**Four-axis desktop robot arm with gripper and hand control**

**Who and why**
- Education dealers sell it to schools and hobbyists, who build it themselves and learn motion control on it.
- It stands on a classroom bench, indoors and dry.

**What it must do**
- Turn at the base, lift, bend and grip.
- Carry 100 g at full reach and hold it there for minutes.
- Reach at least 230 mm from shoulder axis to fingertips, and pick parts off the bench top.
- Base, shoulder and elbow each travel at least 150°.
- Grip anything from card to 45 mm wide, round parts included.
- One person steers all four motions from a unit held in both hands, without a computer.
- A stop within thumb's reach takes power off every motion, even if its lead is cut.

**What it must fit**
- A planed wooden batten, nominally 20 mm thick, that belongs to the bench.
- The Uno R3 pattern board that classes already program: 68.6 x 53.3 mm, 5 V, with its USB socket reachable.
- A 6 V, 10 A mains adapter. The four motions together draw 50 W at most.

**Limits**
- Base and controller within 150 x 180 mm of bench, leads and moving arm apart.
- 800 g complete, without the adapter.
- No sharp edges.
- Built with hand tools. A worn drive is replaced with a common spare.

**Volume and cost**
- 1,000 a year.
- Works cost of a packed kit: €80 at most.

**Our shop and suppliers**
- We design, pack and test. Job shops nearby do casting, printing, moulding, machining, sheet work, springs, finishing and circuit boards.

The designer's answer:

**What the load asks of the joints**

1. **The stretched arm sets the torque.** I plan on a 104 mm upper arm and 146 mm from elbow to the gripped part. Estimated masses are 60 g for the upper arm, 95 g for the elbow unit and 125 g for the hand.
   - Shoulder: 9.81 x (0.100 x 0.250 + 0.125 x 0.190 + 0.095 x 0.116 + 0.060 x 0.052) = 0.62 N m.
   - Elbow: 9.81 x (0.100 x 0.146 + 0.125 x 0.086 + 0.095 x 0.012) = 0.26 N m.

2. **One servo size, two strengths.** A common 55 g servo stalls at 1.0 N m and bears about 0.35 N m for good.
   - That suits the elbow, base and grip. It fails at the shoulder, which still needs about 0.55 N m if the arm shrinks to 230 mm.
   - The shoulder gets a 2 N m servo in the same case. On 6 V it gives 1.76 N m at stall and 0.66 N m lasting.
   - All brackets stay common, and spares are easy to buy.

**Where the servos sit**

3. **The elbow servo rides at the elbow.** Putting it at the shoulder with a parallel rod would save at most 0.11 N m. At the ends of 150° of travel such a rod is 15° from its dead points and keeps only a quarter of its leverage. It also adds links and pivots. A direct servo gives 180°.

4. **Each arm joint is held on both sides.** The horn drives one leg of a U bracket, and a 3 x 8 x 4 flanged bearing carries the other. The bearing sits on a standoff pressed into the servo holder, so no loose nut lies behind the servo.

5. **The base servo carries the turret alone.** Its own bearings take about 0.7 N m of tilt at full reach. A turntable bearing would relieve them, but adds cost. Whether the servo can do without one isn't shown: its maker must confirm the tilt load, or the bearing goes in.

**Sheet metal for a thousand kits**

6. **2 mm aluminium 5052, laser-cut and bent.** A mould set of, say, €10,000 would add €10 to each kit of the first year, an eighth of the cost target. Steel of the same thickness fails on mass: the base channel and the batten angle weigh about 82 g in aluminium and would weigh about 240 g in steel, which takes a 700 g product to about 858 g.

7. **Repeated pieces.** One servo holder is used three times and one U bracket twice. The two halves of the base differ, as the batten leaves no room for a lower flange on its side. The parts are tumbled to take off the burrs, then anodised.

**Holding on to the bench**

8. **A channel and an angle, web to web.** The loaded arm's centre of mass lies outside any base of this size, so it must be fixed down. A flat plate would need its own clamp for the batten. A second channel would need its lower flange under a batten that is already fixed down, and its 20 mm inside would leave a thick batten no room. So the batten's side is an angle, 24 mm high and open below.
   - Over a 20 mm batten that leaves 24 - 2 - 20 = 2 mm, filled by two 1 mm washers at each of three tapping screws. A thicker batten, up to 22 mm, takes one washer or none, and a thinner one, down to 19 mm, takes three. So the kit has nine M4 washers, 12 mm across, loose in a bag.
   - The screws still go 16 - 2 - 2 = 12 mm into the wood, or 11 mm through three washers.
   - The channel carries the base servo.

9. **The controller sits behind the base.** A bent carrier shares the web screws. The USB socket faces away from the batten.

**A grip that doesn't squeeze parts out**

10. **Parallel jaws.** Simple pivoted fingers about 80 mm long would each tilt 16° on a 45 mm part. With friction of 0.2 the limit is 11°, so round parts would slip out. Here each finger hangs on a 31 mm crank and a pair of 31 mm links, and stays parallel.

11. **One servo, two cranks.** Toothed sectors of module 2 mesh 1:1 at 30 mm centres.
    - If only the finger on the second crank is held, all 1.0 N m crosses the teeth: 1.0 / 0.015 = 67 N.
    - On a 2 mm face that is 67 / (2 x 2 x 0.29) = 58 MPa in the tooth root, against a yield of about 160 MPa. The teeth can therefore be laser-cut with the crank, without hobbing.

12. **Enough squeeze.** The lasting 0.35 N m gives 0.35 / (2 x 0.031) = 5.6 N at each jaw. With friction of 0.2 on two faces that holds 2.2 N, and the load weighs 1 N. The servo is driven 4° past first touch, and the pads toe in by 0.5°, so that pivot play doesn't leave card loose. Blocked there, it can pull more than its lasting torque and overheat, so the board's program must ease it back once the part is gripped.

13. **Reamed pivots.** Holes of 3.05 mm run on M3 screws with 0.1 mm end play at each side. The idler crank turns on a turned brass post, because at stall it takes just over 100 N with both fingers gripping, and about twice that if only its own finger is held.

**Power, stop and leads**

14. **A shield on the Uno board.** It carries a 10 A main fuse, a resettable fuse for each servo, and two MOSFETs that block a reversed supply. Stalled, the servos draw 2 + 2 + 2 + 2.3 = 8.3 A, or 50 W.

15. **Two thumb sticks.** With four knobs, each thumb would have to move between two. Two sprung sticks give four motions and return to zero speed when released.

16. **A stop loop that fails safe.** The latching button holds the MOSFETs on through its own pair of wires. Pushed in, unplugged or cut, it takes the servos' supply away. In a plain loop, cut ends that touch would keep it on. So the stick board has a 2.2 kΩ resistor in series with the button, and the shield feeds the pair from 5 V through another.
    - The whole loop reads 5 x 2.2 / (2.2 + 2.2) = 2.5 V, an open one 5 V, and touching ends 0 V.
    - A window comparator on the shield keeps the MOSFETs on only between 1.7 and 3.3 V. This adds a few parts to the cost.

17. **Leads.** The elbow and claw leads are tied to one leg of the upper arm, and slack loops beside the base feed the moving joints. Stick and spare plugs are keyed by a blank way. The stop plug's blank is in the middle, so it fits either way round, which does no harm to a switch.

**Making**

- Base channel: laser, flanges formed over a mandrel, tumbled, black anodised.
- Batten angle, holders, U brackets, angle bracket, carrier, claw foot: laser and brake. The U brackets' bearing seats are reamed to 8 H7 after bending and masked for anodising.
- Claw frame, cranks, links, fingers: laser, pivots reamed in a jig, tumbled, clear anodised.
- Idler post: turned brass.
- Grip plate: laser-cut 3 mm acrylic.
- Shield and stick board: FR4, made and soldered by a board house.
- Bought: servos, horns, bearings, Uno board, sticks, switch, plugs and fasteners.

**Assembly and service**

1. Bolt the base holder to its channel, then join the batten angle to it with the carrier inside.
2. Fit the base servo and horn, then the shoulder holder, its servo and its horn.
3. Join the U brackets and close the lower fork with horn screws and bearing.
4. Bolt the angle bracket and claw foot to the elbow holder before its servo covers the screws. Fit the servo and close the upper fork.
5. Build the claw. The horn's hub centres the servo in the frame, and only then are the ear nuts run up, to 0.1 N m.
6. Fit the claw, boards and hand unit, plug in and tie the leads, lay the packing washers on the batten and screw the base down through them.

To change an arm servo, open its fork: four horn screws, the centre screw and the bearing screw. Then undo its four ear screws.

**Check against the brief**

| Target | Verdict |
|---|---|
| 100 g at full reach, held | To be tested: on estimated masses, without the leads, the shoulder needs 0.62 of 0.66 N m and the elbow 0.26 of 0.35 N m |
| Reach 230 mm | Met: 260 mm shut, 242 mm fully open |
| Pick off the bench | Met: the shoulder is 90 mm up, and the forearm reaches 156 mm down from a level upper arm |
| Travel 150° | Met: 180° at all three joints. Lead slack at the ends to be tested |
| Card to 45 mm | Opening met: 53.7 mm. Hold on card to be tested |
| Two-handed control | Met in the hardware. To be tested with the board's program |
| Stop, also with a cut lead | Met by the sum in point 16: cut ends read 5 V apart and 0 V touching, both outside the window. The button is 26 mm from either stick, within a thumb's reach. To be tested |
| 20 mm batten | Met: the angle goes onto a batten that is already fixed down. It has 24 - 2 = 22 mm under its flange, and washers fill the 2 mm to spare |
| Uno board, USB reachable | Met: the carrier takes the 68.6 x 53.3 mm board, and the socket stands about 3 mm past its edge |
| 6 V, 50 W | Not shown: 49.8 W on catalogue currents, only 0.2 W under. A supply slightly above 6 V exceeds it, so the shield needs a current limit on the servo rail, which isn't in the model yet |
| 150 x 180 mm | Met: about 126 x 153 mm |
| 800 g | Met: about 700 g, estimated |
| No sharp edges | Tumbled. To be checked on first parts |
| Hand tools, common spares | Met, as the standoffs are pressed in and the stop lead is soldered on before packing |
| 1,000 a year | Met: no made piece needs a mould |
| €80 | Not costed. Shared brackets, standard servos and processes without moulds serve it. The packed kit must be priced from quotes before release |

**Trade-offs and open points**

- There are no brakes, so the arm sinks after a stop. The buyer has yet to say whether it may; if not, shoulder and elbow need balance springs.
- The shoulder has only 6% in hand for lasting load. This stays open until the arm is weighed with its leads and has held its load warm; if it falls short, it needs a stronger servo.
- The base servo's small bearings carry the tilt, unconfirmed as yet (point 5).
- Servo plugs aren't keyed. With the supply in the middle way, reversing one does no harm.
- The claw's screw pivots will wear and gain play. How soon that spoils the grip needs an endurance test; bushes would be the remedy.

The model that follows draws the shield and the stick board without their small soldered parts. The stop loop's resistors and comparator, like the fuses and MOSFETs, stand in its notes on the supply. The loose packing washers aren't drawn either, as their number depends on the batten.

design.py (build123d, millimetres) builds the pieces and their assembly, and ends with product, the parts list, where each made piece names the folder of its shop programs. Its other words: bodies: what moves as one, the first standing still; joins: how the copies of a body hold; joints: a tree, each at 0 in the pose drawn; holds_by: the pair that keeps a setting, or hand, or load; stops: copies that meet at the end of a range; loops: pins that close a linkage; couples: gears, screws, belts and cables; cables: drawn only; order: each copy with the way it comes from, and how far; show: about six seconds of the product at work; stands: false if it is held, hung or bolted down; mounted: what a wall, door or bench holds; in_place: wound, tied or threaded where it sits; yearly: how many are made in a year; spec: the ratings, loads, sizes and flows of such a product; drives: what moves each axis; tools: tool points with their payload; tolerances: datums, sizes and fits that matter, by piece. Part 1 of 2:

FILE: design.py
"""Four-servo desktop arm: base turn, shoulder, elbow and a geared claw, with its controller and two-stick hand unit."""

import math

from build123d import *


TURN = -10  # base, from -x
LIFT = 48  # upper arm above level
BEND = 3  # forearm above the upper arm's line
SPREAD = 57  # claw cranks, outward from straight ahead

# Sheet and holes
SHEET = 2
BEND_R = 2
M3_CLEAR = 3.4
M4_CLEAR = 4.5
M3_CLOSE = 3.2
PIVOT_HOLE = 3.05  # reamed, to run on an M3 screw
CLINCH_D = 4.2  # barrel of an M3 self-clinching standoff, and its hole
HORN_PCD = 14  # standard 25T disc horn: four M3 holes
CENTRE_HOLE = 8
CORNER_R = 3

# Standard-size servo; z along its output, from the underside of the ears
SERVO_L, SERVO_W = 40.4, 20
SERVO_MID = 10.1  # output axis to the middle of the case
SERVO_DOWN, SERVO_UP = 26.7, 9
SERVO_SEAMS = (-23, -3.5)
SERVO_LID_TOP, SERVO_COLLAR_TOP, SERVO_COLLAR_D = 10.3, 11.6, 13
SERVO_SCREW_PITCH = (35.4, 15)
EAR_SPAN, EAR_T, EAR_HOLE = 54.5, 2.5, 4.4
EAR_PITCH = (49.5, 10)
SPLINE_D, SPLINE_ROOT, SPLINE_TEETH, SPLINE_TOP = 5.9, 5.4, 25, 15.4
OUTPUT_FOOT = 9
BUSH_END, BUSH_Z = 14.5, -23.5  # where the lead leaves
HORN_D, HORN_T, HORN_TOP, HORN_HUB_D, HORN_FOOT = 20, 2.5, 17.5, 9, 12.2

# Flanged ball bearing F693, 3 x 8 x 4
BEARING_BORE, BEARING_D, BEARING_W = 3, 8, 4
BEARING_FLANGE_D, BEARING_FLANGE_T, BEARING_RACE_D = 9.5, 0.9, 4.8
AXLE_OUT = 1  # the clinched standoff that carries the inner ring stands so far out of the holder
LEAD_IN = 0.3

# Base channel and batten angle, back to back; the angle lies over a batten that belongs to the bench
CHANNEL_L, CHANNEL_H, CHANNEL_FLANGE, CHANNEL_CORNER = 90, 24, 45, 5
BENCH_HOLE_OUT, BENCH_HOLE_PITCH, SMALL_HOLE_PITCH = 33, 36, 56
WEB_HOLES = (-36, -14, 14, 36)
AXIS_TO_WEB = 21

# Servo holder; y along the servo's output, from the face that the ears lie on
HOLDER_L, HOLDER_DEPTH, HOLDER_H = 58, 37, 25.5
HOLDER_BACK = 33  # ear face to the outside of the back wall
HOLDER_BAY = 41
HOLDER_AXIS = 15.5  # servo axis above the underside
HOLDER_MID = HOLDER_DEPTH / 2 - HOLDER_BACK

# Long U-bracket
U_SPAN, U_WIDE, U_REACH = 56, 25, 52
U_SPARE_HOLES = (16, 34)  # from the pivot
U_MID = HORN_TOP + SHEET - U_SPAN / 2
UPPER_ARM = 2 * U_REACH

# Angle bracket
ANGLE_LEG, ANGLE_FLANGE, ANGLE_WIDE = 35, 30, 25
ANGLE_LEG_HOLES, ANGLE_FLANGE_HOLES = 23, 18

# Claw; x forward from the gears, z as on its servo
MODULE, TEETH, PRESSURE_ANGLE = 2, 15, 20
TIP_R, ROOT_R, BACKLASH, ROOT_FILLET = 16.8, 12.5, 0.3, 0.6
SECTOR_TEETH, FIRST_TOOTH = 7, 48
GEAR_Y = MODULE * TEETH / 2
CRANK, CRANK_W = 31, 8.5
LINK_X, LINK_Y, LINK_W, LINK_EYE = 19, 5.5, 3.2, 7.2
FINGER_T, FINGER_W = 3, 8.5
KNUCKLE = (LINK_X, LINK_Y - GEAR_Y)  # link pin on the finger: the linkage is a parallelogram
PAD_IN = 6.5  # knuckle to the gripping face
TIP_SCREW = (43.5, -12)
FINGER_L, PAD_L = 48.5, 9.5
TOE_IN = 0.5  # the pad comes parallel as the grip takes up the pivots' play
FINGER_NECK = ((20, -7), (45, -8), (FINGER_L, -12))
FINGER_THROAT = ((35, -13), (20, -12.5))
SPREAD_MAX = 64
SPREAD_SHUT = math.degrees(math.asin((PAD_IN - LINK_Y) / CRANK))
OVERTRAVEL = 4  # the servo is driven on past the jaws' first touch, through backlash and play, so that thin parts are clamped
FRAME_BACK, FRAME_NOSE, FRAME_HALF = -27.5, 23.5, 21
RAIL_W, RAIL_END, RAIL_SLOT, RAIL_SLOT_FROM, RAIL_SLOT_END = 18, 54, 7, 23, 43
HUB_HOLE = 9.1  # reamed pilot for the horn's hub: it sets the gears' centre distance
CRANK_SCREW_HOLE = 3.1  # drilled close, to centre the drive crank on its horn
FRAME_HOLES = (((11.5, 0), 7), ((-15, 0), M4_CLEAR))
FOOT_X, FOOT_LEG, FOOT_FLANGE, FOOT_WIDE = -33, 14.5, 22, 23
FOOT_SCREW_X, FOOT_HOLES = -23, 12.5
SERVO_SPACER = 10
WASHER = 0.5
END_PLAY = 0.1  # left free under the head and under the lock nut of each link's pivot
FRAME_Z = EAR_T + SERVO_SPACER
POST_D, JOURNAL_L, POST_BREAK = 7, 2.2, 0.2
POST_SHOULDER = HORN_TOP - FRAME_Z - SHEET  # sets the idler level with the drive crank
JOURNAL_HOLE, JOURNAL_PLAY = 5, 0.05  # reamed
JOURNAL_D = JOURNAL_HOLE - JOURNAL_PLAY
FINGER_Z = HORN_TOP - WASHER - 2 * FINGER_T
BACK_LINK_Z = FINGER_Z - WASHER - SHEET

# Main board, Uno R3 pattern; from its corner at the supply jack
PITCH = 2.54
PCB = 1.6
UNO_L, UNO_W = 68.6, 53.34
UNO_HOLES = ((13.97, 2.54), (66.04, 7.62), (66.04, 35.56), (15.24, 50.8))
UNO_ROWS = ((27.94, 2.54, 8), (50.8, 2.54, 6), (18.796, 50.8, 10), (45.72, 50.8, 8))  # first pin, pins
UNO_CORNER = (-54, 61)  # on the bench; the USB socket looks to -x, away from the batten
UNO_ICSP = ((64.9, 27.94, 0), (18.3, 46, 90))  # two programming headers, 2 x 3
SOCKET_H = 8.5
STANDOFF_H = 6
CARRIER_RIM, CARRIER_TONGUE, CARRIER_TAB = 3.5, 22, 15
RUBBER_FOOT_D, RUBBER_FEET = 8, ((5, 49), (62, 49))  # under the carrier's free edge

# Servo shield, in the main board's coordinates
SHIELD_FROM, SHIELD_TO, SHIELD_CORNER = 14, 68, 2
SERVO_HEADERS = [(45 - 8 * k, 42) for k in range(4)]
STICK_HEADERS = [(42, 11), (59, 11)]
SPARE_HEADER, STOP_HEADER = (51.7, 42), (47, 16.3)
# Ways of a keyed plug, and which of them is blanked, counted from 0; its header has no pin there
STICK_WAYS, SPARE_WAYS, STOP_WAYS = (6, 4), (3, 2), (3, 1)
TERMINAL = (63.5, 41)
TERMINAL_PITCH, TERMINAL_DRILL = 5.08, 1.3
PIN, PIN_DRILL, PIN_OUT, PIN_TAIL = 0.64, 1, 6, 3
CONTACT = 0.62  # a socket's springs, before the pin spreads them
PLUG_L = 14
HEADER_BACK = 1.5

# Hand unit
UNIT_AT, UNIT_TURN = (261, 19), -6
GRIP_T, GRIP_L, GRIP_W, GRIP_LOBE_D = 3, 96, 46, 36
GRIP_LOBE = (41, -13)
STICK_BOARD_L, STICK_BOARD_W, STICK_SPAN = 82, 42, 42
STICK_Y, STICK_HEADER_Y = -4, 16
UNIT_SCREW_PITCH = (74, 34)
UNIT_SPACER = 3
STICK_BODY, STICK_PIVOT, STICK_DOME_R = 15, 7, 14.5
STICK_LEGS = [(x, y) for x in (-6.3, 6.3) for y in (-5, 5)]
STICK_POT_X = [(x, -9) for x in (-2.5, 0, 2.5)]
STICK_POT_Y = [(-9, y) for y in (-2.5, 0, 2.5)]
STICK_PUSH = [(x, y) for x in (8.5, 13) for y in (-3.25, 3.25)]
STICK_LEG_DRILL, STICK_PUSH_DRILL = 1.5, 1.2  # standard thumb stick, RKJXV pattern
STOP_AT = (0, 12)  # between the plugs, under either thumb
STOP_W, STOP_H, STOP_STEM, STOP_TRAVEL, STOP_CAP_D, STOP_TOP = 8.5, 8.2, 3.3, 2.5, 7.5, 14
STOP_PINS, STOP_DRILL = [(x, y) for y in (2.5, -2.5) for x in (-2.5, 0, 2.5)], 0.9
STOP_LEAD_X, STOP_PAD_Y, RELIEF_Y, RELIEF_D = -31.2, 11, 17.5, 1.5  # the stop lead is threaded up through the board, then soldered in

# Leads
CORE, JUMPER = 1.3, 1.1  # one core of a flat servo lead, and of a ribbon
TIE_W, TIE_T, TIE_ROOM = 2.5, 1, 1.4
SUPPLY_SOCKET_AT = (108, 135, 5.5)
SPARE_PLUG_AT = (-160, -50, 2.25)

PAN_HEADS = {3: (5.6, 2.4), 3.9: (7.4, 3.2), 4: (8, 3.1)}  # ISO 7045 and 7049: across, high
NUTS = {3: (5.5, 2.4)}  # ISO 4032: across flats, high
EAR_NUT = (7, 2.2)  # DIN 562 square nut M4
UP = (Align.CENTER, Align.CENTER, Align.MIN)
DOWN = (Align.CENTER, Align.CENTER, Align.MAX)


def folded(near, far, near_high, far_high=0):
    """Section of a folded strip, across X: a floor from near to far, with a flange of that height at each end (0: none)."""
    outside = [(near, near_high), (near, 0), (far, 0)] + ([(far, far_high)] if far_high else [])
    inside = [(near + SHEET, near_high), (near + SHEET, SHEET)] + ([(far - SHEET, SHEET), (far - SHEET, far_high)] if far_high else [(far, SHEET)])
    bends = slice(1, 3 if far_high else 2)
    with BuildSketch() as section:
        Polygon(*outside, *inside[::-1], align=None)
        for corners, radius in ((outside[bends], BEND_R + SHEET), (inside[bends], BEND_R)):
            fillet([section.vertices().sort_by_distance(corner)[0] for corner in corners], radius)
    return Plane.YZ * section.sketch


def horn_pattern(centre=CENTRE_HOLE, start=0):
    """A centre hole and four screw holes on the horn's circle."""
    with BuildSketch() as holes:
        Circle(centre / 2)
        with PolarLocations(HORN_PCD / 2, 4, start):
            Circle(M3_CLEAR / 2)
    return holes.sketch


def on_horn_circle(*angles, about=(0, 0)):
    return [(about[0] + HORN_PCD / 2 * math.cos(math.radians(a)), about[1] + HORN_PCD / 2 * math.sin(math.radians(a))) for a in angles]


def grid(pitch, about=(0, 0)):
    return [(about[0] + i * pitch[0] / 2, about[1] + j * pitch[1] / 2) for i in (-1, 1) for j in (-1, 1)]


def row(pins, key=None):
    return [((k - (pins - 1) / 2) * PITCH, 0) for k in range(pins) if k != key]


EAR_HOLES = grid(EAR_PITCH, (-SERVO_MID, 0))
# Screws of the base holder, from the middle of its back wall
HOLDER_SCREWS = on_horn_circle(45, -45, about=(SERVO_MID, 0)) + on_horn_circle(135, -135, about=(-SERVO_MID, 0))
UNO_HEADERS = [(x + (pins - 1) * PITCH / 2, y, pins) for x, y, pins in UNO_ROWS]
CARRIER_HOLES = [(UNO_CORNER[1] + y - SERVO_MID, AXIS_TO_WEB - SHEET - UNO_CORNER[0] - x) for x, y in UNO_HOLES]
FRAME_PIVOTS = [(0, GEAR_Y), (LINK_X, LINK_Y), (LINK_X, -LINK_Y)]
STOP_PADS, RELIEF_HOLES = ([(STOP_LEAD_X + x, y) for x, _ in row(2)] for y in (STOP_PAD_Y, RELIEF_Y))


# Brackets


def make_base_channel():
    with BuildPart() as channel:
        extrude(folded(-CHANNEL_H / 2, CHANNEL_H / 2, CHANNEL_FLANGE, CHANNEL_FLANGE), amount=CHANNEL_L / 2, both=True)
        fillet(channel.edges().filter_by(Axis.Y).group_by(Axis.Z)[-1], CHANNEL_CORNER)
        with BuildSketch(Plane.XZ):  # spare holes, through both flanges
            with Locations((0, BENCH_HOLE_OUT)):
                with GridLocations(BENCH_HOLE_PITCH, 0, 3, 1):
                    Circle(M4_CLEAR / 2)
                with GridLocations(SMALL_HOLE_PITCH, 0, 2, 1):
                    Circle(M3_CLEAR / 2)
        extrude(amount=CHANNEL_H, both=True, mode=Mode.SUBTRACT)
        with BuildSketch(Plane.XZ):  # the base holder's screws, in one flange
            with Locations([(x, AXIS_TO_WEB + y) for x, y in HOLDER_SCREWS]):
                Circle(M3_CLEAR / 2)
        extrude(amount=CHANNEL_H, mode=Mode.SUBTRACT)
        with Locations([(x, 0) for x in WEB_HOLES]):
            Hole(M3_CLEAR / 2)
    return channel.part


def make_batten_angle():
    """Open below, so that it goes onto a batten that is already fixed down."""
    with BuildPart() as angle:
        extrude(folded(-CHANNEL_H / 2, CHANNEL_H / 2, CHANNEL_FLANGE), amount=CHANNEL_L / 2, both=True)
        fillet(angle.edges().filter_by(Axis.Y).group_by(Axis.Z)[-1], CHANNEL_CORNER)
        fillet(angle.edges().filter_by(Axis.Z).group_by(Axis.Y)[-1], CORNER_R)
        with BuildSketch(Plane.XZ):  # bench screws
            with Locations((0, BENCH_HOLE_OUT)):
                with GridLocations(BENCH_HOLE_PITCH, 0, 3, 1):
                    Circle(M4_CLEAR / 2)
        extrude(amount=CHANNEL_H, mode=Mode.SUBTRACT)
        with Locations([(x, 0) for x in WEB_HOLES]):
            Hole(M3_CLEAR / 2)
    return angle.part


def make_servo_holder():
    with BuildPart() as holder:
        extrude(folded(-HOLDER_BACK, 0, HOLDER_H, HOLDER_H), amount=HOLDER_L / 2, both=True)
        fillet(holder.edges().filter_by(Axis.Y).group_by(Axis.Z)[-1], CORNER_R)
        with BuildSketch():  # the bay leaves two tabs for the servo's ears
            Rectangle(HOLDER_BAY, 2 * (BEND_R + 2 * SHEET))
        extrude(amount=HOLDER_H, mode=Mode.SUBTRACT)
        with BuildSketch():  # the floor runs on between them, with a relief at each side
            with Locations((0, HOLDER_DEPTH - HOLDER_BACK)):
                tongue = Rectangle(HOLDER_BAY - 2 * SHEET, HOLDER_DEPTH / 2, align=(Align.CENTER, Align.MAX))
            fillet(tongue.vertices().group_by(Axis.Y)[-1], CORNER_R)
        extrude(amount=SHEET)
        with Locations([(side * (HOLDER_BAY - SHEET) / 2, -BEND_R - 2 * SHEET) for side in (-1, 1)]):
            Hole(SHEET / 2)
        with BuildSketch():
            with Locations((-SERVO_MID, HOLDER_MID), (SERVO_MID, HOLDER_MID)):
                add(horn_pattern())
        extrude(amount=SHEET, mode=Mode.SUBTRACT)
        with BuildSketch(Plane.XZ):  # ear screws
            with Locations(grid(EAR_PITCH, (0, HOLDER_AXIS))):
                Circle(EAR_HOLE / 2)
        extrude(amount=SHEET, mode=Mode.SUBTRACT)
        with BuildSketch(Plane.XZ.offset(HOLDER_BACK)):  # a hole for the bearing's standoff, in line with the output of a servo of either hand
            with Locations((-SERVO_MID, HOLDER_AXIS), (SERVO_MID, HOLDER_AXIS)):
                add(horn_pattern(CLINCH_D, 45))
        extrude(amount=-SHEET, mode=Mode.SUBTRACT)
    return holder.part


def make_u_bracket():
    with BuildPart() as bracket:
        extrude(folded(-U_SPAN / 2, U_SPAN / 2, U_REACH, U_REACH), amount=U_WIDE / 2, both=True)
        legs = [Plane.XZ.offset(U_SPAN / 2), Plane.XZ.offset(SHEET - U_SPAN / 2)]
        with BuildSketch(*legs):
            with Locations((0, U_REACH)):
                Circle(U_WIDE / 2)
        extrude(amount=-SHEET)
        with BuildSketch(Plane.XZ):  # either leg takes the horn, or the bearing, which slips into its centre hole, reamed to 8 H7
            with Locations((0, U_REACH)):
                add(horn_pattern(BEARING_D))
            with Locations([(0, U_REACH - back) for back in U_SPARE_HOLES]):
                Circle(M3_CLEAR / 2)
        extrude(amount=U_SPAN, both=True, mode=Mode.SUBTRACT)
        mouths = bracket.edges().filter_by(GeomType.CIRCLE).filter_by(lambda e: abs(e.radius - BEARING_D / 2) < 0.01 and e.is_closed).sort_by(Axis.Y)
        chamfer([mouths[0], mouths[-1]], LEAD_IN)
        extrude(horn_pattern(), amount=SHEET, mode=Mode.SUBTRACT)
    return bracket.part


def make_angle_bracket():
    with BuildPart() as bracket:
        extrude(folded(0, ANGLE_LEG, ANGLE_FLANGE), amount=ANGLE_WIDE / 2, both=True)
        fillet(bracket.edges().filter_by(Axis.Y).group_by(Axis.Z)[-1], CORNER_R)
        fillet(bracket.edges().filter_by(Axis.Z).group_by(Axis.Y)[-1], CORNER_R)
        with BuildSketch():
            with Locations((0, ANGLE_LEG_HOLES)):
                add(horn_pattern())
        extrude(amount=SHEET, mode=Mode.SUBTRACT)
        with BuildSketch(Plane.XZ):
            with Locations((0, ANGLE_FLANGE_HOLES)):
                add(horn_pattern())
        extrude(amount=-SHEET, mode=Mode.SUBTRACT)
    return bracket.part


def make_board_carrier():
    """x along the base channel from its middle, y away from the web. Its tongue lies in the channel, on the web screws."""
    tongue_from = WEB_HOLES[2] - 2 * CORNER_R
    deck_from = UNO_CORNER[1] - SERVO_MID - CARRIER_RIM
    deck_l, deck_w = UNO_W + 2 * CARRIER_RIM, AXIS_TO_WEB - SHEET - UNO_CORNER[0] + CARRIER_RIM
    with BuildPart() as carrier:
        with BuildSketch():
            with Locations((deck_from, 0)):
                RectangleRounded(deck_l, deck_w, CORNER_R, align=Align.MIN)
            with Locations((tongue_from, BEND_R + 2 * SHEET)):
                Rectangle(deck_l, CARRIER_TONGUE - BEND_R - 2 * SHEET, align=Align.MIN)
            with Locations(CARRIER_HOLES):  # self-clinching standoffs
                Circle(CLINCH_D / 2, mode=Mode.SUBTRACT)
        extrude(amount=SHEET)
        extrude(Pos(tongue_from, 0, 0) * folded(0, CARRIER_TONGUE, CARRIER_TAB), amount=CHANNEL_L / 2 - SHEET - tongue_from)
        fillet(carrier.edges().filter_by(Axis.Y).group_by(Axis.Z)[-1], SHEET)
        with BuildSketch(Plane.XZ):
            with Locations([(x, CHANNEL_H / 2 - SHEET) for x in WEB_HOLES[2:]]):
                Circle(M3_CLEAR / 2)
        extrude(amount=-SHEET, mode=Mode.SUBTRACT)
    return carrier.part


# Claw


def make_claw_frame():
    cheek = [(FRAME_BACK, FOOT_WIDE / 2), (-RAIL_W / 2, FRAME_HALF), (RAIL_W / 2, FRAME_HALF), (FRAME_NOSE, LINK_Y + 2)]
    rail = [(RAIL_W / 2, -RAIL_END), (-RAIL_W / 2, -RAIL_END)]
    servo_side = [(x, -y) for x, y in cheek[::-1]]
    with BuildPart() as frame:
        with BuildSketch() as plate:
            Polygon(*(cheek + servo_side[:2] + rail + servo_side[2:])[::-1], align=None)
            fillet(plate.vertices(), CORNER_R)
            with Locations((0, -(RAIL_SLOT_FROM + RAIL_SLOT_END) / 2)):  # the window along the servo
                SlotOverall(RAIL_SLOT_END - RAIL_SLOT_FROM, RAIL_SLOT, rotation=90, mode=Mode.SUBTRACT)
        extrude(amount=SHEET)
        with Locations((0, -GEAR_Y)):
            Hole(HUB_HOLE / 2)
        with Locations(FRAME_PIVOTS):
            Hole(PIVOT_HOLE / 2)
        with Locations([(y, x - GEAR_Y) for x, y in EAR_HOLES] + on_horn_circle(90, -90, about=(FOOT_SCREW_X, 0))):
            Hole(M3_CLEAR / 2)
        for place, d in FRAME_HOLES:
            with Locations(place):
                Hole(d / 2)
    return frame.part


def make_claw_foot():
    with BuildPart() as foot:
        extrude(folded(0, FOOT_LEG, FOOT_FLANGE), amount=FOOT_WIDE / 2, both=True)
        fillet(foot.edges().filter_by(Axis.Y).group_by(Axis.Z)[-1], CORNER_R)
        fillet(foot.edges().filter_by(Axis.Z).group_by(Axis.Y)[-1], CORNER_R)
        with Locations(on_horn_circle(0, 180, about=(0, FOOT_SCREW_X - FOOT_X))):
            Hole(M3_CLEAR / 2)
        with BuildSketch(Plane.XZ):
            with Locations(on_horn_circle(0, 180, about=(0, FOOT_HOLES))):
                Circle(M3_CLEAR / 2)
        extrude(amount=-SHEET, mode=Mode.SUBTRACT)
    return foot.part


def tooth():
    """One involute tooth along +x; each flank is a radial foot and an arc through three points of the involute."""
    base_r = GEAR_Y * math.cos(math.radians(PRESSURE_ANGLE))
    involute = lambda r: math.tan(a := math.acos(base_r / r)) - a
    half = lambda r: (math.pi * MODULE - BACKLASH) / (4 * GEAR_Y) + involute(GEAR_Y) - involute(max(r, base_r))
    flank = [(r * math.cos(half(r)), r * math.sin(half(r))) for r in (ROOT_R - 1, base_r, GEAR_Y, TIP_R)]
    with BuildSketch() as shape:
        with BuildLine():
            Polyline((flank[0][0], 0), flank[0], flank[1])
            ThreePointArc(*flank[1:])
            Line(flank[-1], (flank[-1][0], 0))
            mirror(about=Plane.XZ)
        make_face()
    return shape.sketch


def crank_outline(first_tooth, way):
    """A toothed sector with an arm along +x; the teeth run on from first_tooth, anticlockwise for way 1."""
    with BuildSketch() as outline:
        Circle(ROOT_R)
        with PolarLocations(0, SECTOR_TEETH, first_tooth, way * SECTOR_TEETH * 360 / TEETH):
            add(tooth())
        SlotCenterPoint((CRANK / 2, 0), (CRANK, 0), CRANK_W)
        roots = [v for v in outline.vertices() if abs(math.hypot(v.X, v.Y) - ROOT_R) < 0.01]
        fillet(roots, ROOT_FILLET)
    return outline.sketch


def make_drive_crank():
    with BuildPart() as crank:
        extrude(crank_outline(FIRST_TOOTH, 1), amount=SHEET)
        Hole(CENTRE_HOLE / 2)
        with Locations(on_horn_circle(0, 180)):
            Hole(CRANK_SCREW_HOLE / 2)
        with Locations((CRANK, 0)):
            Hole(PIVOT_HOLE / 2)
    return crank.part


def make_idler_crank():
    with BuildPart() as crank:
        extrude(crank_outline(-FIRST_TOOTH - 180 / TEETH, -1), amount=SHEET)  # half a pitch on from the drive crank's
        Hole(JOURNAL_HOLE / 2)
        with Locations(on_horn_circle(0, 180)):
            Hole(M3_CLOSE / 2)
        with Locations((CRANK, 0)):
            Hole(PIVOT_HOLE / 2)
    return crank.part


def make_idler_post():
    """Clamped to the frame, it takes the idler's 106 N at stall; the crank turns on the journal, under a washer."""
    with BuildPart() as post:
        Cylinder(POST_D / 2, POST_SHOULDER, align=UP)
        Cylinder(JOURNAL_D / 2, POST_SHOULDER + JOURNAL_L, align=UP)
        Hole(PIVOT_HOLE / 2)
        foot, shoulder, top = post.edges().filter_by(GeomType.CIRCLE).group_by(Axis.Z)
        chamfer(foot + top + shoulder.sort_by(SortBy.RADIUS)[-1:], POST_BREAK)
    return post.part


def make_claw_link():
    with BuildPart() as link:
        with BuildSketch() as bar:
            Rectangle(CRANK, LINK_W, align=(Align.MIN, Align.CENTER))
            with Locations((0, 0), (CRANK, 0)):
                Circle(LINK_EYE / 2)
            fillet([v for v in bar.vertices() if abs(abs(v.Y) - LINK_W / 2) < 0.01], SHEET)
        extrude(amount=SHEET)
        with Locations((0, 0), (CRANK, 0)):
            Hole(PIVOT_HOLE / 2)
    return link.part


def make_finger_plate():
    """From the crank pin; the gripping face looks toward -y. Two plates make a finger."""
    pad = KNUCKLE[1] - PAD_IN
    heel = (FINGER_L - PAD_L, pad + PAD_L * math.tan(math.radians(TOE_IN)))
    with BuildPart() as finger:
        with BuildSketch() as outline:
            Polygon(*FINGER_THROAT[::-1], heel, (FINGER_L, pad), *FINGER_NECK[::-1], align=None)
            SlotCenterPoint((KNUCKLE[0] / 2, KNUCKLE[1] / 2), KNUCKLE, FINGER_W)
            fillet([v for v in outline.vertices() if v.X > FINGER_THROAT[0][0] - 1], FINGER_T / 2)
        extrude(amount=FINGER_T)
        with Locations((0, 0), KNUCKLE):
            Hole(PIVOT_HOLE / 2)
        with Locations(TIP_SCREW):
            Hole(M3_CLOSE / 2)
    return finger.part


# Boards and hand unit


def make_servo_shield():
    across = UNO_HEADERS + [(*at, *STICK_WAYS) for at in STICK_HEADERS] + [(*STOP_HEADER, *STOP_WAYS)]
    along = [(*at, 3) for at in SERVO_HEADERS] + [(*SPARE_HEADER, *SPARE_WAYS)]
    pins = [(x + step, y) for x, y, *ways in across for step, _ in row(*ways)] + [(x, y + step) for x, y, *ways in along for step, _ in row(*ways)]
    with BuildPart() as board:
        with BuildSketch():
            with Locations((SHIELD_FROM, 0)):
                RectangleRounded(SHIELD_TO - SHIELD_FROM, UNO_W, SHIELD_CORNER, align=Align.MIN)
            with Locations(pins):
                Circle(PIN_DRILL / 2, mode=Mode.SUBTRACT)
            with Locations(TERMINAL):
                with GridLocations(0, TERMINAL_PITCH, 1, 2):
                    Circle(TERMINAL_DRILL / 2, mode=Mode.SUBTRACT)
        extrude(amount=PCB)
    return board.part


def make_stick_board():
    with BuildPart() as board:
        with BuildSketch():
            RectangleRounded(STICK_BOARD_L, STICK_BOARD_W, CORNER_R)
            with Locations(grid(UNIT_SCREW_PITCH)):
                Circle(M3_CLOSE / 2, mode=Mode.SUBTRACT)
            with GridLocations(STICK_SPAN, 0, 2, 1):
                for pins, drill in ((STICK_LEGS, STICK_LEG_DRILL), (STICK_PUSH, STICK_PUSH_DRILL), (STICK_POT_X + STICK_POT_Y, PIN_DRILL)):
                    with Locations([(x, STICK_Y + y) for x, y in pins]):
                        Circle(drill / 2, mode=Mode.SUBTRACT)
                with Locations([(x, STICK_HEADER_Y) for x, _ in row(*STICK_WAYS)]):
                    Circle(PIN_DRILL / 2, mode=Mode.SUBTRACT)
            with Locations(STOP_AT):
                with Locations(STOP_PINS):
                    Circle(STOP_DRILL / 2, mode=Mode.SUBTRACT)
            with Locations(STOP_PADS):
                Circle(PIN_DRILL / 2, mode=Mode.SUBTRACT)
            with Locations(RELIEF_HOLES):
                Circle(RELIEF_D / 2, mode=Mode.SUBTRACT)
        extrude(amount=PCB)
    return board.part


def make_grip_plate():
    with BuildPart() as plate:
        with BuildSketch() as outline:
            RectangleRounded(GRIP_L, GRIP_W, 10)
            with Locations(GRIP_LOBE, (-GRIP_LOBE[0], GRIP_LOBE[1])):
                Circle(GRIP_LOBE_D / 2)
            fillet([v for v in outline.vertices() if abs(math.dist((abs(v.X), v.Y), GRIP_LOBE) - GRIP_LOBE_D / 2) < 0.01], 10)
        extrude(amount=GRIP_T)
        with Locations(grid(UNIT_SCREW_PITCH)):
            Hole(M3_CLEAR / 2)
    return plate.part


# Bought: servo and horn


def make_servo_case():
    """Three moulded parts, with motor, four gear meshes, potentiometer and bridge board inside."""
    with BuildPart() as case:
        with BuildSketch(Plane.XY.offset(-SERVO_DOWN)):
            with Locations((-SERVO_MID, 0)):
                RectangleRounded(SERVO_L, SERVO_W, 1.2)
        extrude(amount=SERVO_DOWN + SERVO_UP)
        chamfer(case.edges().group_by(Axis.Z)[0], 0.4)
        with BuildSketch(Plane.XZ):  # the lid slopes over the motor
            with Locations((-SERVO_MID - SERVO_L / 2, SERVO_UP)):
                Polygon((0, -3.5), (2.5, 0), (0, 0), align=None)
        extrude(amount=SERVO_W, both=True, mode=Mode.SUBTRACT)
        with BuildSketch(*[Plane.XY.offset(z) for z in SERVO_SEAMS]):
            with Locations((-SERVO_MID, 0)):
                Rectangle(SERVO_L + 1, SERVO_W + 1)
                RectangleRounded(SERVO_L - 0.5, SERVO_W - 0.5, 1, mode=Mode.SUBTRACT)
        extrude(amount=0.3, mode=Mode.SUBTRACT)
        with BuildSketch(Plane.XY.offset(SERVO_UP)):  # raised cover of the gears
            Circle(SERVO_W / 2 - 0.8)
            RectangleRounded(25, 15, 2, align=(Align.MAX, Align.CENTER))
        extrude(amount=SERVO_LID_TOP - SERVO_UP)
        Cylinder(SERVO_COLLAR_D / 2, SERVO_COLLAR_TOP, align=UP)
        with BuildSketch():  # ears, their holes open to the ends
            with Locations((-SERVO_MID, 0)):
                RectangleRounded(EAR_SPAN, SERVO_W - 1.4, 1.5)
                with GridLocations(*EAR_PITCH, 2, 2):
                    Circle(EAR_HOLE / 2, mode=Mode.SUBTRACT)
                with GridLocations(EAR_SPAN, EAR_PITCH[1], 2, 2):
                    Rectangle(EAR_HOLE, 2.4, mode=Mode.SUBTRACT)
        extrude(amount=EAR_T)
        with BuildSketch(Plane.XZ):  # a rib on each ear
            with Locations((-SERVO_MID, EAR_T)):
                Trapezoid(EAR_SPAN - 2, 2, 20, align=(Align.CENTER, Align.MIN))
        extrude(amount=0.7, both=True)
        with BuildSketch(Plane.YZ.offset(SERVO_L / 2 - SERVO_MID)):  # cable bush
            with Locations((0, BUSH_Z)):
                Rectangle(7, 4.2)
        extrude(amount=BUSH_END + SERVO_MID - SERVO_L / 2, taper=7)
        with Locations((-SERVO_MID, 0, -SERVO_DOWN)):  # gate dimple in the bottom cover
            Cylinder(1.3, 0.4, align=UP, mode=Mode.SUBTRACT)
        with Locations((BUSH_END, 0, BUSH_Z)):
            Box(3, 3 * CORE + 0.6, CORE + 0.6, mode=Mode.SUBTRACT)
        with Locations((0, 0, OUTPUT_FOOT)):
            Cylinder(SPLINE_D / 2 + 0.05, SERVO_UP, align=UP, mode=Mode.SUBTRACT)
        with Locations([(x, y, -SERVO_DOWN) for x, y in grid(SERVO_SCREW_PITCH, (-SERVO_MID, 0))]):
            Cylinder(1.9, 1.5, align=UP, mode=Mode.SUBTRACT)
            Cylinder(1, SERVO_DOWN, align=UP, mode=Mode.SUBTRACT)
    return case.part


def make_servo_case_screws():
    with BuildPart() as screws:
        with Locations([(x, y, -SERVO_DOWN) for x, y in grid(SERVO_SCREW_PITCH, (-SERVO_MID, 0))]):
            Cylinder(1.8, 1.5, align=UP)
            Cylinder(1, SERVO_DOWN, align=UP)
            Box(2.2, 0.5, 1.6, mode=Mode.SUBTRACT)
            Box(0.5, 2.2, 1.6, mode=Mode.SUBTRACT)
    return screws.part


def spline():
    """The 25T servo spline, 5.9 across."""
    with BuildSketch() as section:
        Polygon(*[Vector((SPLINE_ROOT if k % 2 else SPLINE_D) / 2, 0).rotate(Axis.Z, k * 180 / SPLINE_TEETH) for k in range(2 * SPLINE_TEETH)], align=None)
    return section.sketch


def make_servo_output():
    with BuildPart() as output:
        with Locations((0, 0, OUTPUT_FOOT)):
            Cylinder(SPLINE_D / 2, HORN_FOOT - OUTPUT_FOOT, align=UP)
        extrude(Plane.XY.offset(HORN_FOOT) * spline(), amount=SPLINE_TOP - HORN_FOOT)
        with Locations((0, 0, SPLINE_TOP)):
            Hole(3 / 2, 5.5)
    return output.part


def make_horn():
    with BuildPart() as horn:
        with Locations((0, 0, HORN_TOP)):
            Cylinder(HORN_D / 2, HORN_T, align=DOWN)
            Cylinder(HORN_HUB_D / 2, HORN_TOP - HORN_FOOT, align=DOWN)
        chamfer(horn.edges().group_by(Axis.Z)[-1] + horn.edges().group_by(Axis.Z)[0], LEAD_IN)
        extrude(Plane.XY.offset(HORN_FOOT) * spline(), amount=SPLINE_TOP - HORN_FOOT, mode=Mode.SUBTRACT)
        Hole(M3_CLOSE / 2, HORN_TOP)
        with PolarLocations(HORN_PCD / 2, 4):
            Hole(3 / 2, HORN_TOP)
    return horn.part


# Bought: bearing and fasteners


def make_bearing_outer_ring():
    with BuildPart() as ring:
        Cylinder(BEARING_D / 2, BEARING_W, align=UP)
        with Locations((0, 0, BEARING_W)):
            Cylinder(BEARING_FLANGE_D / 2, BEARING_FLANGE_T, align=DOWN)
        Hole(BEARING_RACE_D / 2 + 0.05)
        with Locations((0, 0, 0), (0, 0, BEARING_W)):  # the shields lie below the faces
            Cylinder(BEARING_D / 2 - 0.6, 0.6, mode=Mode.SUBTRACT)
    return ring.part


def make_ring(bore, outside, high):
    """Washer, spacer, standoff or inner ring."""
    with BuildPart() as ring:
        Cylinder(outside / 2, high, align=UP)
        Hole(bore / 2)
    return ring.part


def make_rubber_foot():
    with BuildPart() as foot:
        Cylinder(RUBBER_FOOT_D / 2, SHEET, align=DOWN)
        fillet(foot.edges().group_by(Axis.Z)[0], 0.5)
    return foot.part


def make_cable_tie():
    """From the hole that it passes, round the edge of a leg and the leads on its outer face, +y."""
    with BuildPart() as tie:
        with BuildSketch(Plane.YZ):
            with Locations((-SHEET, -TIE_T)):
                loop = Rectangle(SHEET + TIE_ROOM, U_WIDE / 2 - TIE_T, align=(Align.MIN, Align.MAX))
            offset(amount=TIE_T)
            add(loop, mode=Mode.SUBTRACT)
        extrude(amount=TIE_W / 2, both=True)
        with Locations((0, TIE_ROOM, -U_WIDE / 4)):
            Box(4.5, 3.5, 4.5, align=(Align.CENTER, Align.MIN, Align.CENTER))
    return tie.part


def make_pan_screw(d, length, point=0):
    across, high = PAN_HEADS[d]
    tip = [(d / 10, -length), (d / 2, point - length)] if point else [(0.38 * d, -length), (d / 2, 0.12 * d - length)]
    with BuildPart() as screw:
        with BuildSketch(Plane.XZ):
            with BuildLine():
                Polyline((0.29 * across, high), (0, high), (0, -length), *tip, (d / 2, 0), (across / 2, 0), (across / 2, 0.4 * high))
                RadiusArc((across / 2, 0.4 * high), (0.29 * across, high), -0.7 * high)
            make_face()
        revolve(axis=Axis.Z)
        with Locations((0, 0, high)):  # cross recess
            Box(d, d / 4, high, mode=Mode.SUBTRACT)
            Box(d / 4, d, high, mode=Mode.SUBTRACT)
    return screw.part


def make_nut(d, collar=0):
    flats, high = NUTS[d]
    with BuildPart() as nut:
        with BuildSketch():
            RegularPolygon(flats / 2, 6, major_radius=False)
        extrude(amount=high)
        with BuildSketch(Plane.XZ):
            Polygon((0, 0), (flats / 2, 0), (0.6 * flats, high / 6), (0.6 * flats, 5 * high / 6), (flats / 2, high), (0, high), align=None)
        revolve(axis=Axis.Z, mode=Mode.INTERSECT)
        if collar:  # nylon insert
            with Locations((0, 0, high)):
                Cone(0.47 * flats, 0.4 * flats, collar, align=UP)
        Hole(d / 2)
    return nut.part


def make_ear_nut():
    """Its corners meet the servo's end face, so it needs no spanner."""
    flats, high = EAR_NUT
    with BuildPart() as nut:
        Box(flats, flats, high, align=UP)
        Hole(4 / 2)
    return nut.part


# Bought: electrics


def make_main_board():
    with BuildPart() as board:
        with BuildSketch():
            Polygon((0, 0), (66, 0), (66, 2.5), (UNO_L, 5), (UNO_L, 38), (66, 40.5), (66, 51.8), (64.5, UNO_W), (0, UNO_W), align=None)
            with Locations(*UNO_HOLES):
                Circle(M3_CLOSE / 2, mode=Mode.SUBTRACT)
        extrude(amount=PCB)
    return board.part


def make_main_board_sockets():
    """Socket strips, programming headers, processor, regulator and supply jack."""
    with BuildPart() as parts:
        for x, y, pins in UNO_HEADERS:
            with Locations((x, y, PCB)):
                Box(pins * PITCH, PITCH, SOCKET_H, align=UP)
            with Locations([(x + dx, y, PCB + SOCKET_H) for dx, _ in row(pins)]):
                Box(CONTACT, CONTACT, PIN_OUT + 1, align=DOWN, mode=Mode.SUBTRACT)
        with Locations([Location((x, y, PCB), turn) for x, y, turn in UNO_ICSP]):
            Box(2 * PITCH, 3 * PITCH, PITCH, align=UP)
            with GridLocations(PITCH, PITCH, 2, 3):
                Box(PIN, PIN, SOCKET_H, align=UP)
        with Locations((45, 16.5, PCB)):
            Box(35.5, 9.5, 7, align=UP)
        with Locations((7.5, 17.5, PCB), (20, 34.5, PCB)):
            Box(5, 5, 1.5, align=UP)
        with Locations((4.5, 7.6, PCB)):
            Box(12.6, 9, 11, align=UP)
        with Locations(Location((-1.8, 7.6, PCB + 6.5), (0, 90, 0))):
            Cylinder(3.15, 9.5, align=UP, mode=Mode.SUBTRACT)
            Cylinder(1, 9.5, align=UP)
    return parts.part


def make_main_board_cans():
    """USB B socket, reset button, crystal and two capacitors."""
    with BuildPart() as cans:
        with Locations((1.7, 38.1, PCB)):
            Box(16, 12, 11, align=UP)
        with Locations((-6.3, 38.1, PCB + 5.8)):
            Box(18, 8.5, 7.8, mode=Mode.SUBTRACT)
        with Locations((6, 49, PCB)):
            Box(6, 6, 2.5, align=UP)
            Cylinder(1.6, 3.5, align=UP)
        with Locations((18, 8.5, PCB), (24.7, 8.5, PCB)):
            Cylinder(3.15, 5.5, align=UP)
        with BuildSketch(Plane.XY.offset(PCB)):
            with Locations((19, 26)):
                SlotOverall(11, 4.6)
        extrude(amount=3.5)
    return cans.part


def make_header(pins, key=None):
    """Straight 2.54 mm pin header on z = 0."""
    with BuildPart() as header:
        Box(pins * PITCH, PITCH, PITCH, align=UP)
        with Locations([(x, 0, -PIN_TAIL) for x, _ in row(pins, key)]):
            Box(PIN, PIN, PIN_TAIL + PITCH + PIN_OUT, align=UP)
    return header.part


def make_angled_header(pins, key):
    """Its pins point to +y."""
    with BuildPart() as header:
        with Locations((0, HEADER_BACK + PITCH / 2, 0)):
            Box(pins * PITCH, PITCH, PITCH, align=UP)
        with Locations([(x, 0, -PIN_TAIL) for x, _ in row(pins, key)]):
            Box(PIN, PIN, PIN_TAIL + (PITCH + PIN) / 2, align=UP)
        with Locations([(x, 0, PITCH / 2) for x, _ in row(pins, key)]):
            Box(PIN, HEADER_BACK + PITCH + PIN_OUT, PIN, align=(Align.CENTER, Align.MIN, Align.CENTER))
    return header.part


def make_plug(pins, key=None):
    """Crimp housing for an open 2.54 mm header; a blanked way keys it. The cores enter from +z."""
    with BuildPart() as plug:
        Box(pins * PITCH + 0.2, PITCH, PLUG_L, align=UP)
        chamfer(plug.edges().filter_by(Axis.Z).group_by(Axis.Y)[-1], 0.5)
        with Locations(row(pins, key)):
            Box(CONTACT, CONTACT, PIN_OUT + 1, align=UP, mode=Mode.SUBTRACT)
        with Locations([(x, 0, PLUG_L) for x, _ in row(pins, key)]):
            Box(1.7, 1.7, 4, align=DOWN, mode=Mode.SUBTRACT)
    return plug.part


def make_terminal():
    """Two screw clamps at 5.08; the wires enter from -y."""
    with BuildPart() as block:
        with BuildSketch(Plane.YZ):
            Polygon((-4, 0), (3.6, 0), (3.6, 6.4), (3.2, 10), (-2.6, 10), (-4, 6.4), align=None)
        extrude(amount=TERMINAL_PITCH, both=True)
        with GridLocations(TERMINAL_PITCH, 0, 2, 1):
            Cylinder(0.5, 3.8, align=DOWN)
            with Locations((0, -2, 3.6)):
                Box(2.8, 6, 3.2, mode=Mode.SUBTRACT)
            with Locations((0, 0, 10)):
                Cylinder(1.9, 1.8, align=DOWN, mode=Mode.SUBTRACT)
                Box(3.4, 0.6, 2.6, align=DOWN, mode=Mode.SUBTRACT)
    return block.part


def make_supply_socket():
    """In-line socket for a 5.5 x 2.5 DC plug, its mouth at +z."""
    with BuildPart() as socket:
        Cone(3.5, 5.5, 12, align=UP)
        with Locations((0, 0, 12)):
            Cylinder(5.5, 20, align=UP)
        with Locations((0, 0, 32)):
            Cylinder(2.85, 10, align=DOWN, mode=Mode.SUBTRACT)
            Cylinder(1.25, 10, align=DOWN)
        Cylinder(2.4, 4, align=UP, mode=Mode.SUBTRACT)
    return socket.part


def make_spare_plug():
    """Two-pole 2 mm housing; the wires enter from +y."""
    with BuildPart() as plug:
        Box(5.8, 7, 4.5)
        with GridLocations(2, 7, 2, 2):
            Box(1.4, 5, 1.6, mode=Mode.SUBTRACT)
    return plug.part


def make_stick_body():
    """Gimbal with its centring spring, two potentiometers and a push switch."""
    with BuildPart() as body:
        Box(STICK_BODY, STICK_BODY, 11, align=UP)
        with Locations((0, STICK_POT_X[1][1])):
            Box(9.5, 3.6, 10, align=UP)
        with Locations((STICK_POT_Y[1][0], 0)):
            Box(3.6, 9.5, 10, align=UP)
        with Locations((10.5, 0)):
            Box(6.5, 8, 4.5, align=UP)
            Cylinder(1.7, STICK_PIVOT - 1.5, align=UP)
        with Locations(Location((STICK_BODY / 2, 0, STICK_PIVOT), (0, 90, 0))):  # the gimbal's axle bears on the push switch
            Cylinder(1.5, 4, align=UP)
        with Locations(Location((*STICK_POT_X[1], STICK_PIVOT), (90, 0, 0)), Location((*STICK_POT_Y[1], STICK_PIVOT), (0, -90, 0))):  # the wipers' hubs
            Cylinder(2.2, 2.1, align=UP)
        with Locations(STICK_LEGS):
            Box(1.2, 0.5, PIN_TAIL, align=DOWN)
        with Locations(STICK_PUSH):
            Box(0.8, 0.3, PIN_TAIL, align=DOWN)
        with Locations(STICK_POT_X + STICK_POT_Y):
            Cylinder(0.4, PIN_TAIL, align=DOWN)
        with Locations((0, 0, STICK_PIVOT)):
            Sphere(4.1, mode=Mode.SUBTRACT)
            Cone(2.4, 5.4, 4.5, align=UP, mode=Mode.SUBTRACT)
    return body.part


def make_stick_lever():
    """Lever with its thumb cap, from the gimbal's centre."""
    with BuildPart() as lever:
        Sphere(STICK_DOME_R)
        Sphere(STICK_DOME_R - 1, mode=Mode.SUBTRACT)
        split(bisect_by=Plane.XY.offset(6))
        Sphere(4)
        Cylinder(1.8, STICK_DOME_R, align=UP)
        with Locations((0, 0, STICK_DOME_R - 1)):
            Cylinder(4.5, 6, align=UP)
        with Locations((0, 0, STICK_DOME_R + 4)):
            Cylinder(10, 4, align=UP)
        fillet(lever.edges().filter_by(GeomType.CIRCLE).filter_by(lambda e: abs(e.radius - 10) < 0.01), 1.8)
    return lever.part


def make_stop_switch():
    """Latching push switch: two change-over contacts, one a row, the middle pin common."""
    with BuildPart() as body:
        Box(STOP_W, STOP_W, STOP_H, align=UP)
        chamfer(body.edges().group_by(Axis.Z)[-1], LEAD_IN)
        with Locations((0, 0, STOP_H)):
            Box(STOP_STEM + 0.2, STOP_STEM + 0.2, 3, mode=Mode.SUBTRACT)
        with Locations((0, 0, STOP_H - 0.7)):  # room for the stem's foot, under a lip
            Box(STOP_STEM + 1.2, STOP_STEM + 1.2, STOP_TRAVEL + 1.2, align=DOWN, mode=Mode.SUBTRACT)
        with Locations(STOP_PINS):
            Box(0.6, 0.3, PIN_TAIL, align=DOWN)
    return body.part


def make_stop_button():
    """The switch's stem with its cap, let out."""
    cap_foot = STOP_H + STOP_TRAVEL + 0.2
    with BuildPart() as button:
        with Locations((0, 0, STOP_H - 1.75)):
            Box(STOP_STEM + 1, STOP_STEM + 1, 1, align=UP)
            Box(STOP_STEM, STOP_STEM, 2 * STOP_TRAVEL, align=UP)
        with Locations((0, 0, cap_foot)):
            Cylinder(STOP_CAP_D / 2, STOP_TOP - cap_foot, align=UP)
        fillet(button.edges().group_by(Axis.Z)[-1], 0.5)
    return button.part


# Where everything lies


def frame(origin, x, z):
    return Plane(origin=origin, x_dir=x, z_dir=z).location


def at(place, *point):
    return list((place * Pos(*point)).position)


def way(place, *direction):
    return list(((place * Pos(*direction)).position - place.position).normalized())


def screws(faces, grip):
    """Screws whose heads bear grip above each face."""
    return [face * Pos(0, 0, grip) for face in faces]


def nuts(faces, play=0):
    """Nuts under each face."""
    return [face * Pos(0, 0, -play) * Rot(180, 0, 90) for face in faces]


def spots(place, points, z=0):
    return [place * Pos(x, y, z) for x, y in points]


BENCH = Location()
LEFT_CHANNEL = frame((AXIS_TO_WEB, SERVO_MID, CHANNEL_H / 2), (0, 1, 0), (-1, 0, 0))
BATTEN_ANGLE = frame((AXIS_TO_WEB, SERVO_MID, CHANNEL_H / 2), (0, -1, 0), (1, 0, 0))
CARRIER = frame((AXIS_TO_WEB - SHEET, SERVO_MID, SHEET), (0, 1, 0), (0, 0, 1))
BASE_SERVO = frame((0, 0, CHANNEL_H + HOLDER_BACK), (0, -1, 0), (0, 0, 1))

# Links: x back along the arm, y along the joint's axis toward its horn, z up
TURRET = Rot(0, 0, TURN) * Pos(-2 * SERVO_MID, -HOLDER_MID, CHANNEL_H + HOLDER_BACK + HORN_TOP + HOLDER_AXIS)
UPPER = TURRET * Rot(0, LIFT, 0)
FOREARM = UPPER * Pos(-UPPER_ARM, 0, 0) * Rot(0, BEND, 0)
OUTPUT_FORWARD, OUTPUT_BACK = frame((0, 0, 0), (-1, 0, 0), (0, 1, 0)), frame((0, 0, 0), (1, 0, 0), (0, 1, 0))
SHOULDER_SERVO, ELBOW_SERVO = TURRET * OUTPUT_FORWARD, FOREARM * OUTPUT_BACK
HOLDERS = [servo * frame((-SERVO_MID, -hand * HOLDER_AXIS, 0), (-hand, 0, 0), (0, hand, 0)) for servo, hand in ((BASE_SERVO, 1), (SHOULDER_SERVO, 1), (ELBOW_SERVO, -1))]
FORKS = [UPPER * frame((-U_REACH, U_MID, 0), (0, 0, -side), (side, 0, 0)) for side in (1, -1)]
TIE = UPPER * Pos(-U_SPARE_HOLES[1], U_MID + U_SPAN / 2, 0)
ANGLE = FOREARM * frame((-2 * SERVO_MID - ANGLE_LEG_HOLES, HOLDER_MID, -HOLDER_AXIS - SHEET), (0, -1, 0), (0, 0, 1))
FOOT = ANGLE * frame((0, 0, ANGLE_FLANGE_HOLES + FOOT_HOLES), (1, 0, 0), (0, 0, -1))
CLAW = FOOT * frame((0, -FOOT_X, SHEET - FRAME_Z), (0, 1, 0), (0, 0, 1))
CLAW_SERVO = CLAW * Pos(0, -GEAR_Y, 0) * Rot(0, 0, 90)
SIDES = (-1, 1)
CRANKS = [CLAW * Pos(0, side * GEAR_Y, 0) * Rot(0, 0, side * SPREAD) for side in SIDES]
LINKS = [CLAW * Pos(LINK_X, side * LINK_Y, 0) * Rot(0, 0, side * SPREAD) for side in SIDES]
FINGERS = [crank * Pos(CRANK, 0, 0) * Rot(0, 0, -side * SPREAD) for crank, side in zip(CRANKS, SIDES)]
IDLER_POST = CRANKS[1] * Pos(0, 0, FRAME_Z + SHEET)
KNUCKLES = [link * Pos(CRANK, 0, 0) for link in LINKS]
FINGER_PLATES = [finger * Pos(0, 0, FINGER_Z + (k + (side < 0)) * FINGER_T) * Rot(180 * (side < 0), 0, 0) for finger, side in zip(FINGERS, SIDES) for k in (0, 1)]
SERVOS = [BASE_SERVO, SHOULDER_SERVO, ELBOW_SERVO, CLAW_SERVO]
HORNS = [BASE_SERVO * Rot(0, 0, TURN), UPPER * OUTPUT_FORWARD, UPPER * Pos(-UPPER_ARM, 0, 0) * OUTPUT_BACK, CRANKS[0]]
PIVOTS = [servo * Pos(0, 0, -HOLDER_BACK) * Rot(180, 0, 0) for servo in (SHOULDER_SERVO, ELBOW_SERVO)]  # on the back wall, z outward

# Faces that nuts bear on; z points to the screw's head
BRACKET_BOLTS = [
    *spots(frame((0, SERVO_MID, CHANNEL_H), (0, 1, 0), (0, 0, 1)), HOLDER_SCREWS, -SHEET),
    *spots(FORKS[1], on_horn_circle(90, -90), -SHEET),
    *spots(ANGLE * frame((0, 0, ANGLE_FLANGE_HOLES), (1, 0, 0), (0, 1, 0)), on_horn_circle(0, 180), -SHEET),
    *spots(CLAW, on_horn_circle(90, -90, about=(FOOT_SCREW_X, 0)), FRAME_Z - SHEET),
]
ANGLE_BOLTS = spots(ANGLE, on_horn_circle(90, -90, about=(0, ANGLE_LEG_HOLES)))
CHANNEL_BOLTS = spots(LEFT_CHANNEL, [(x, 0) for x in WEB_HOLES], -SHEET)
EAR_BOLTS = [face for servo in SERVOS[:3] for face in spots(servo, EAR_HOLES, -SHEET)]
CLAW_EARS = spots(CLAW_SERVO, EAR_HOLES)
TIP_BOLTS = [finger * Pos(TIP_SCREW[0], side * TIP_SCREW[1], FINGER_Z) for finger, side in zip(FINGERS, SIDES)]
PIVOT_BOLTS = screws(LINKS + KNUCKLES, BACK_LINK_Z) + screws(FINGERS, FINGER_Z - WASHER)
BENCH_SCREWS = [Pos(AXIS_TO_WEB + BENCH_HOLE_OUT, SERVO_MID + k * BENCH_HOLE_PITCH, CHANNEL_H) for k in (-1, 0, 1)]

UNO = Pos(*UNO_CORNER, SHEET + STANDOFF_H + SHEET)
SHIELD = UNO * Pos(0, 0, PCB + SOCKET_H + PITCH)
STACKING = [SHIELD * Pos(x, y, 0) * Rot(180, 0, 0) for x, y, _ in UNO_HEADERS]
SERVO_PORTS = [place * Rot(0, 0, 90) for place in spots(SHIELD, SERVO_HEADERS, PCB)]
STICK_PORTS = spots(SHIELD, STICK_HEADERS, PCB)
SPARE_PORT = SHIELD * Pos(*SPARE_HEADER, PCB) * Rot(0, 0, 90)
STOP_PORT = SHIELD * Pos(*STOP_HEADER, PCB)
SUPPLY_PORT = SHIELD * Pos(*TERMINAL, PCB) * Rot(0, 0, 90)
SUPPLY_SOCKET = frame(SUPPLY_SOCKET_AT, (0, 1, 0), (1, 0, 0))
SPARE_PLUG = Pos(*SPARE_PLUG_AT)

UNIT = Pos(*UNIT_AT, PAN_HEADS[3][1]) * Rot(0, 0, UNIT_TURN)
STICK_BOARD = UNIT * Pos(0, 0, GRIP_T + UNIT_SPACER)
STICKS = spots(STICK_BOARD, [(side * STICK_SPAN / 2, STICK_Y) for side in SIDES], PCB)
STOP = STICK_BOARD * Pos(*STOP_AT, PCB)
UNIT_PORTS = spots(STICK_BOARD, [(side * STICK_SPAN / 2, STICK_HEADER_Y) for side in SIDES], PCB)
UNIT_BOLTS = [place * Rot(180, 0, 0) for place in spots(STICK_BOARD, grid(UNIT_SCREW_PITCH), PCB)]
SERVO_PLUGS = screws(SERVO_PORTS, PITCH)
SPARE_LEAD_PLUG, STOP_PLUG = screws([SPARE_PORT, STOP_PORT], PITCH)
STICK_PLUGS = screws(STICK_PORTS, PITCH) + [port * frame((0, HEADER_BACK + PITCH, PITCH / 2), (1, 0, 0), (0, 1, 0)) for port in UNIT_PORTS]

if __name__ == "__main__":
    channel, holder, fork, link, finger = make_base_channel(), make_servo_holder(), make_u_bracket(), make_claw_link(), make_finger_plate()
    case, case_screws, output, horn = make_servo_case(), make_servo_case_screws(), make_servo_output(), make_horn()
    m3 = {length: make_pan_screw(3, length) for length in (5, 6, 8, 10, 12, 14, 16, 20)}
    m4, bench_screw = make_pan_screw(4, 10), make_pan_screw(3.9, 16, 3.1)
    m3_nut, m4_nut, lock_nut = make_nut(3), make_ear_nut(), make_nut(3, 1.6)

    washer, axle, standoff = make_ring(3.2, 7, WASHER), make_ring(3, CLINCH_D, AXLE_OUT + SHEET), make_ring(3, CLINCH_D, STANDOFF_H + SHEET)
    spacer = {high: make_ring(3.2, 6, high) for high in (2, 3, SERVO_SPACER)}
    inner_ring, outer_ring = make_ring(BEARING_BORE, BEARING_RACE_D, BEARING_W), make_bearing_outer_ring()
    header = {pins: make_header(pins) for pins in (3, 6, 8, 10)}
    servo_plug, stick_plug, stick_header = make_plug(3), make_plug(*STICK_WAYS), make_header(*STICK_WAYS)
    angled_header, stick_body, stick_lever, rubber_foot = make_angled_header(*STICK_WAYS), make_stick_body(), make_stick_lever(), make_rubber_foot()
    assembly = Compound(children=[
        LEFT_CHANNEL * channel,  # Base channel-1
        BATTEN_ANGLE * make_batten_angle(),  # Batten angle-1
        *[place * holder for place in HOLDERS],  # Servo holder
        *[place * fork for place in FORKS],  # U bracket
        ANGLE * make_angle_bracket(),  # Angle bracket-1
        CARRIER * make_board_carrier(),  # Board carrier-1
        FOOT * make_claw_foot(),  # Claw foot-1
        CLAW * Pos(0, 0, FRAME_Z) * make_claw_frame(),  # Claw frame-1
        CRANKS[0] * Pos(0, 0, HORN_TOP) * make_drive_crank(),  # Drive crank-1
        CRANKS[1] * Pos(0, 0, HORN_TOP) * make_idler_crank(),  # Idler crank-1
        IDLER_POST * make_idler_post(),  # Idler post-1
        *[place * link for place in screws(LINKS, HORN_TOP) + screws(LINKS, BACK_LINK_Z)],  # Claw link
        *[place * finger for place in FINGER_PLATES],  # Finger plate
        *[place * case for place in (BASE_SERVO, ELBOW_SERVO, CLAW_SERVO)],  # Servo case
        *[place * case_screws for place in (BASE_SERVO, ELBOW_SERVO, CLAW_SERVO)],  # Servo case screws
        *[place * output for place in (HORNS[0], *HORNS[2:])],  # Servo output
        SHOULDER_SERVO * case,  # Shoulder servo case-1
        SHOULDER_SERVO * case_screws,  # Shoulder servo case screws-1
        HORNS[1] * output,  # Shoulder servo output-1
        *[place * horn for place in HORNS],  # Horn
        *[place * m3[6] for place in screws(HORNS, HORN_TOP)],  # Centre screw
        *[place * m3[5] for hub in HORNS[:3] for place in spots(hub, on_horn_circle(0, 90, 180, 270), HORN_TOP + SHEET)],  # Horn screw
        *[place * m3[5] for place in spots(HORNS[3], on_horn_circle(0, 180), HORN_TOP + SHEET + WASHER)],  # Crank screw
        *[place * washer for place in spots(HORNS[3], on_horn_circle(0, 180), HORN_TOP + SHEET)],  # Crank washer
        *[place * axle for place in screws(PIVOTS, -SHEET)],  # Bearing standoff
        *[place * inner_ring for place in screws(PIVOTS, AXLE_OUT)],  # Bearing inner ring
        *[place * outer_ring for place in screws(PIVOTS, AXLE_OUT)],  # Bearing outer ring
        *[place * m3[8] for place in screws(PIVOTS, AXLE_OUT + BEARING_W)],  # Bearing screw
        *[place * m3[8] for place in screws(BRACKET_BOLTS, 2 * SHEET)],  # Bracket screw
        *[place * m3[8] for place in screws(ANGLE_BOLTS, 2 * SHEET)],  # Angle screw
        *[place * m3_nut for place in nuts(BRACKET_BOLTS + ANGLE_BOLTS)],  # Bracket nut
        *[place * m3[8] for place in screws(CHANNEL_BOLTS[:2], 2 * SHEET)],  # Channel screw
        *[place * m3[10] for place in screws(CHANNEL_BOLTS[2:], 3 * SHEET)],  # Carrier screw
        *[place * m3_nut for place in nuts(CHANNEL_BOLTS)],  # Channel nut
        *[place * m4 for place in screws(EAR_BOLTS, SHEET + EAR_T)],  # Ear screw
        *[place * m4_nut for place in nuts(EAR_BOLTS)],  # Ear nut
        *[place * bench_screw for place in BENCH_SCREWS],  # Bench screw
        *[place * spacer[SERVO_SPACER] for place in screws(CLAW_EARS, EAR_T)],  # Servo spacer
        *[place * m3[20] for place in screws(CLAW_EARS, FRAME_Z + SHEET)],  # Claw servo screw
        *[place * washer for place in screws(CLAW_EARS, -WASHER)],  # Claw servo washer
        *[place * lock_nut for place in nuts(CLAW_EARS, WASHER)],  # Claw servo nut
        *[place * m3[16] for place in screws(LINKS + KNUCKLES + FINGERS, HORN_TOP + SHEET + END_PLAY)],  # Pivot screw
        IDLER_POST * Pos(0, 0, POST_SHOULDER + JOURNAL_L) * washer,  # Idler washer-1
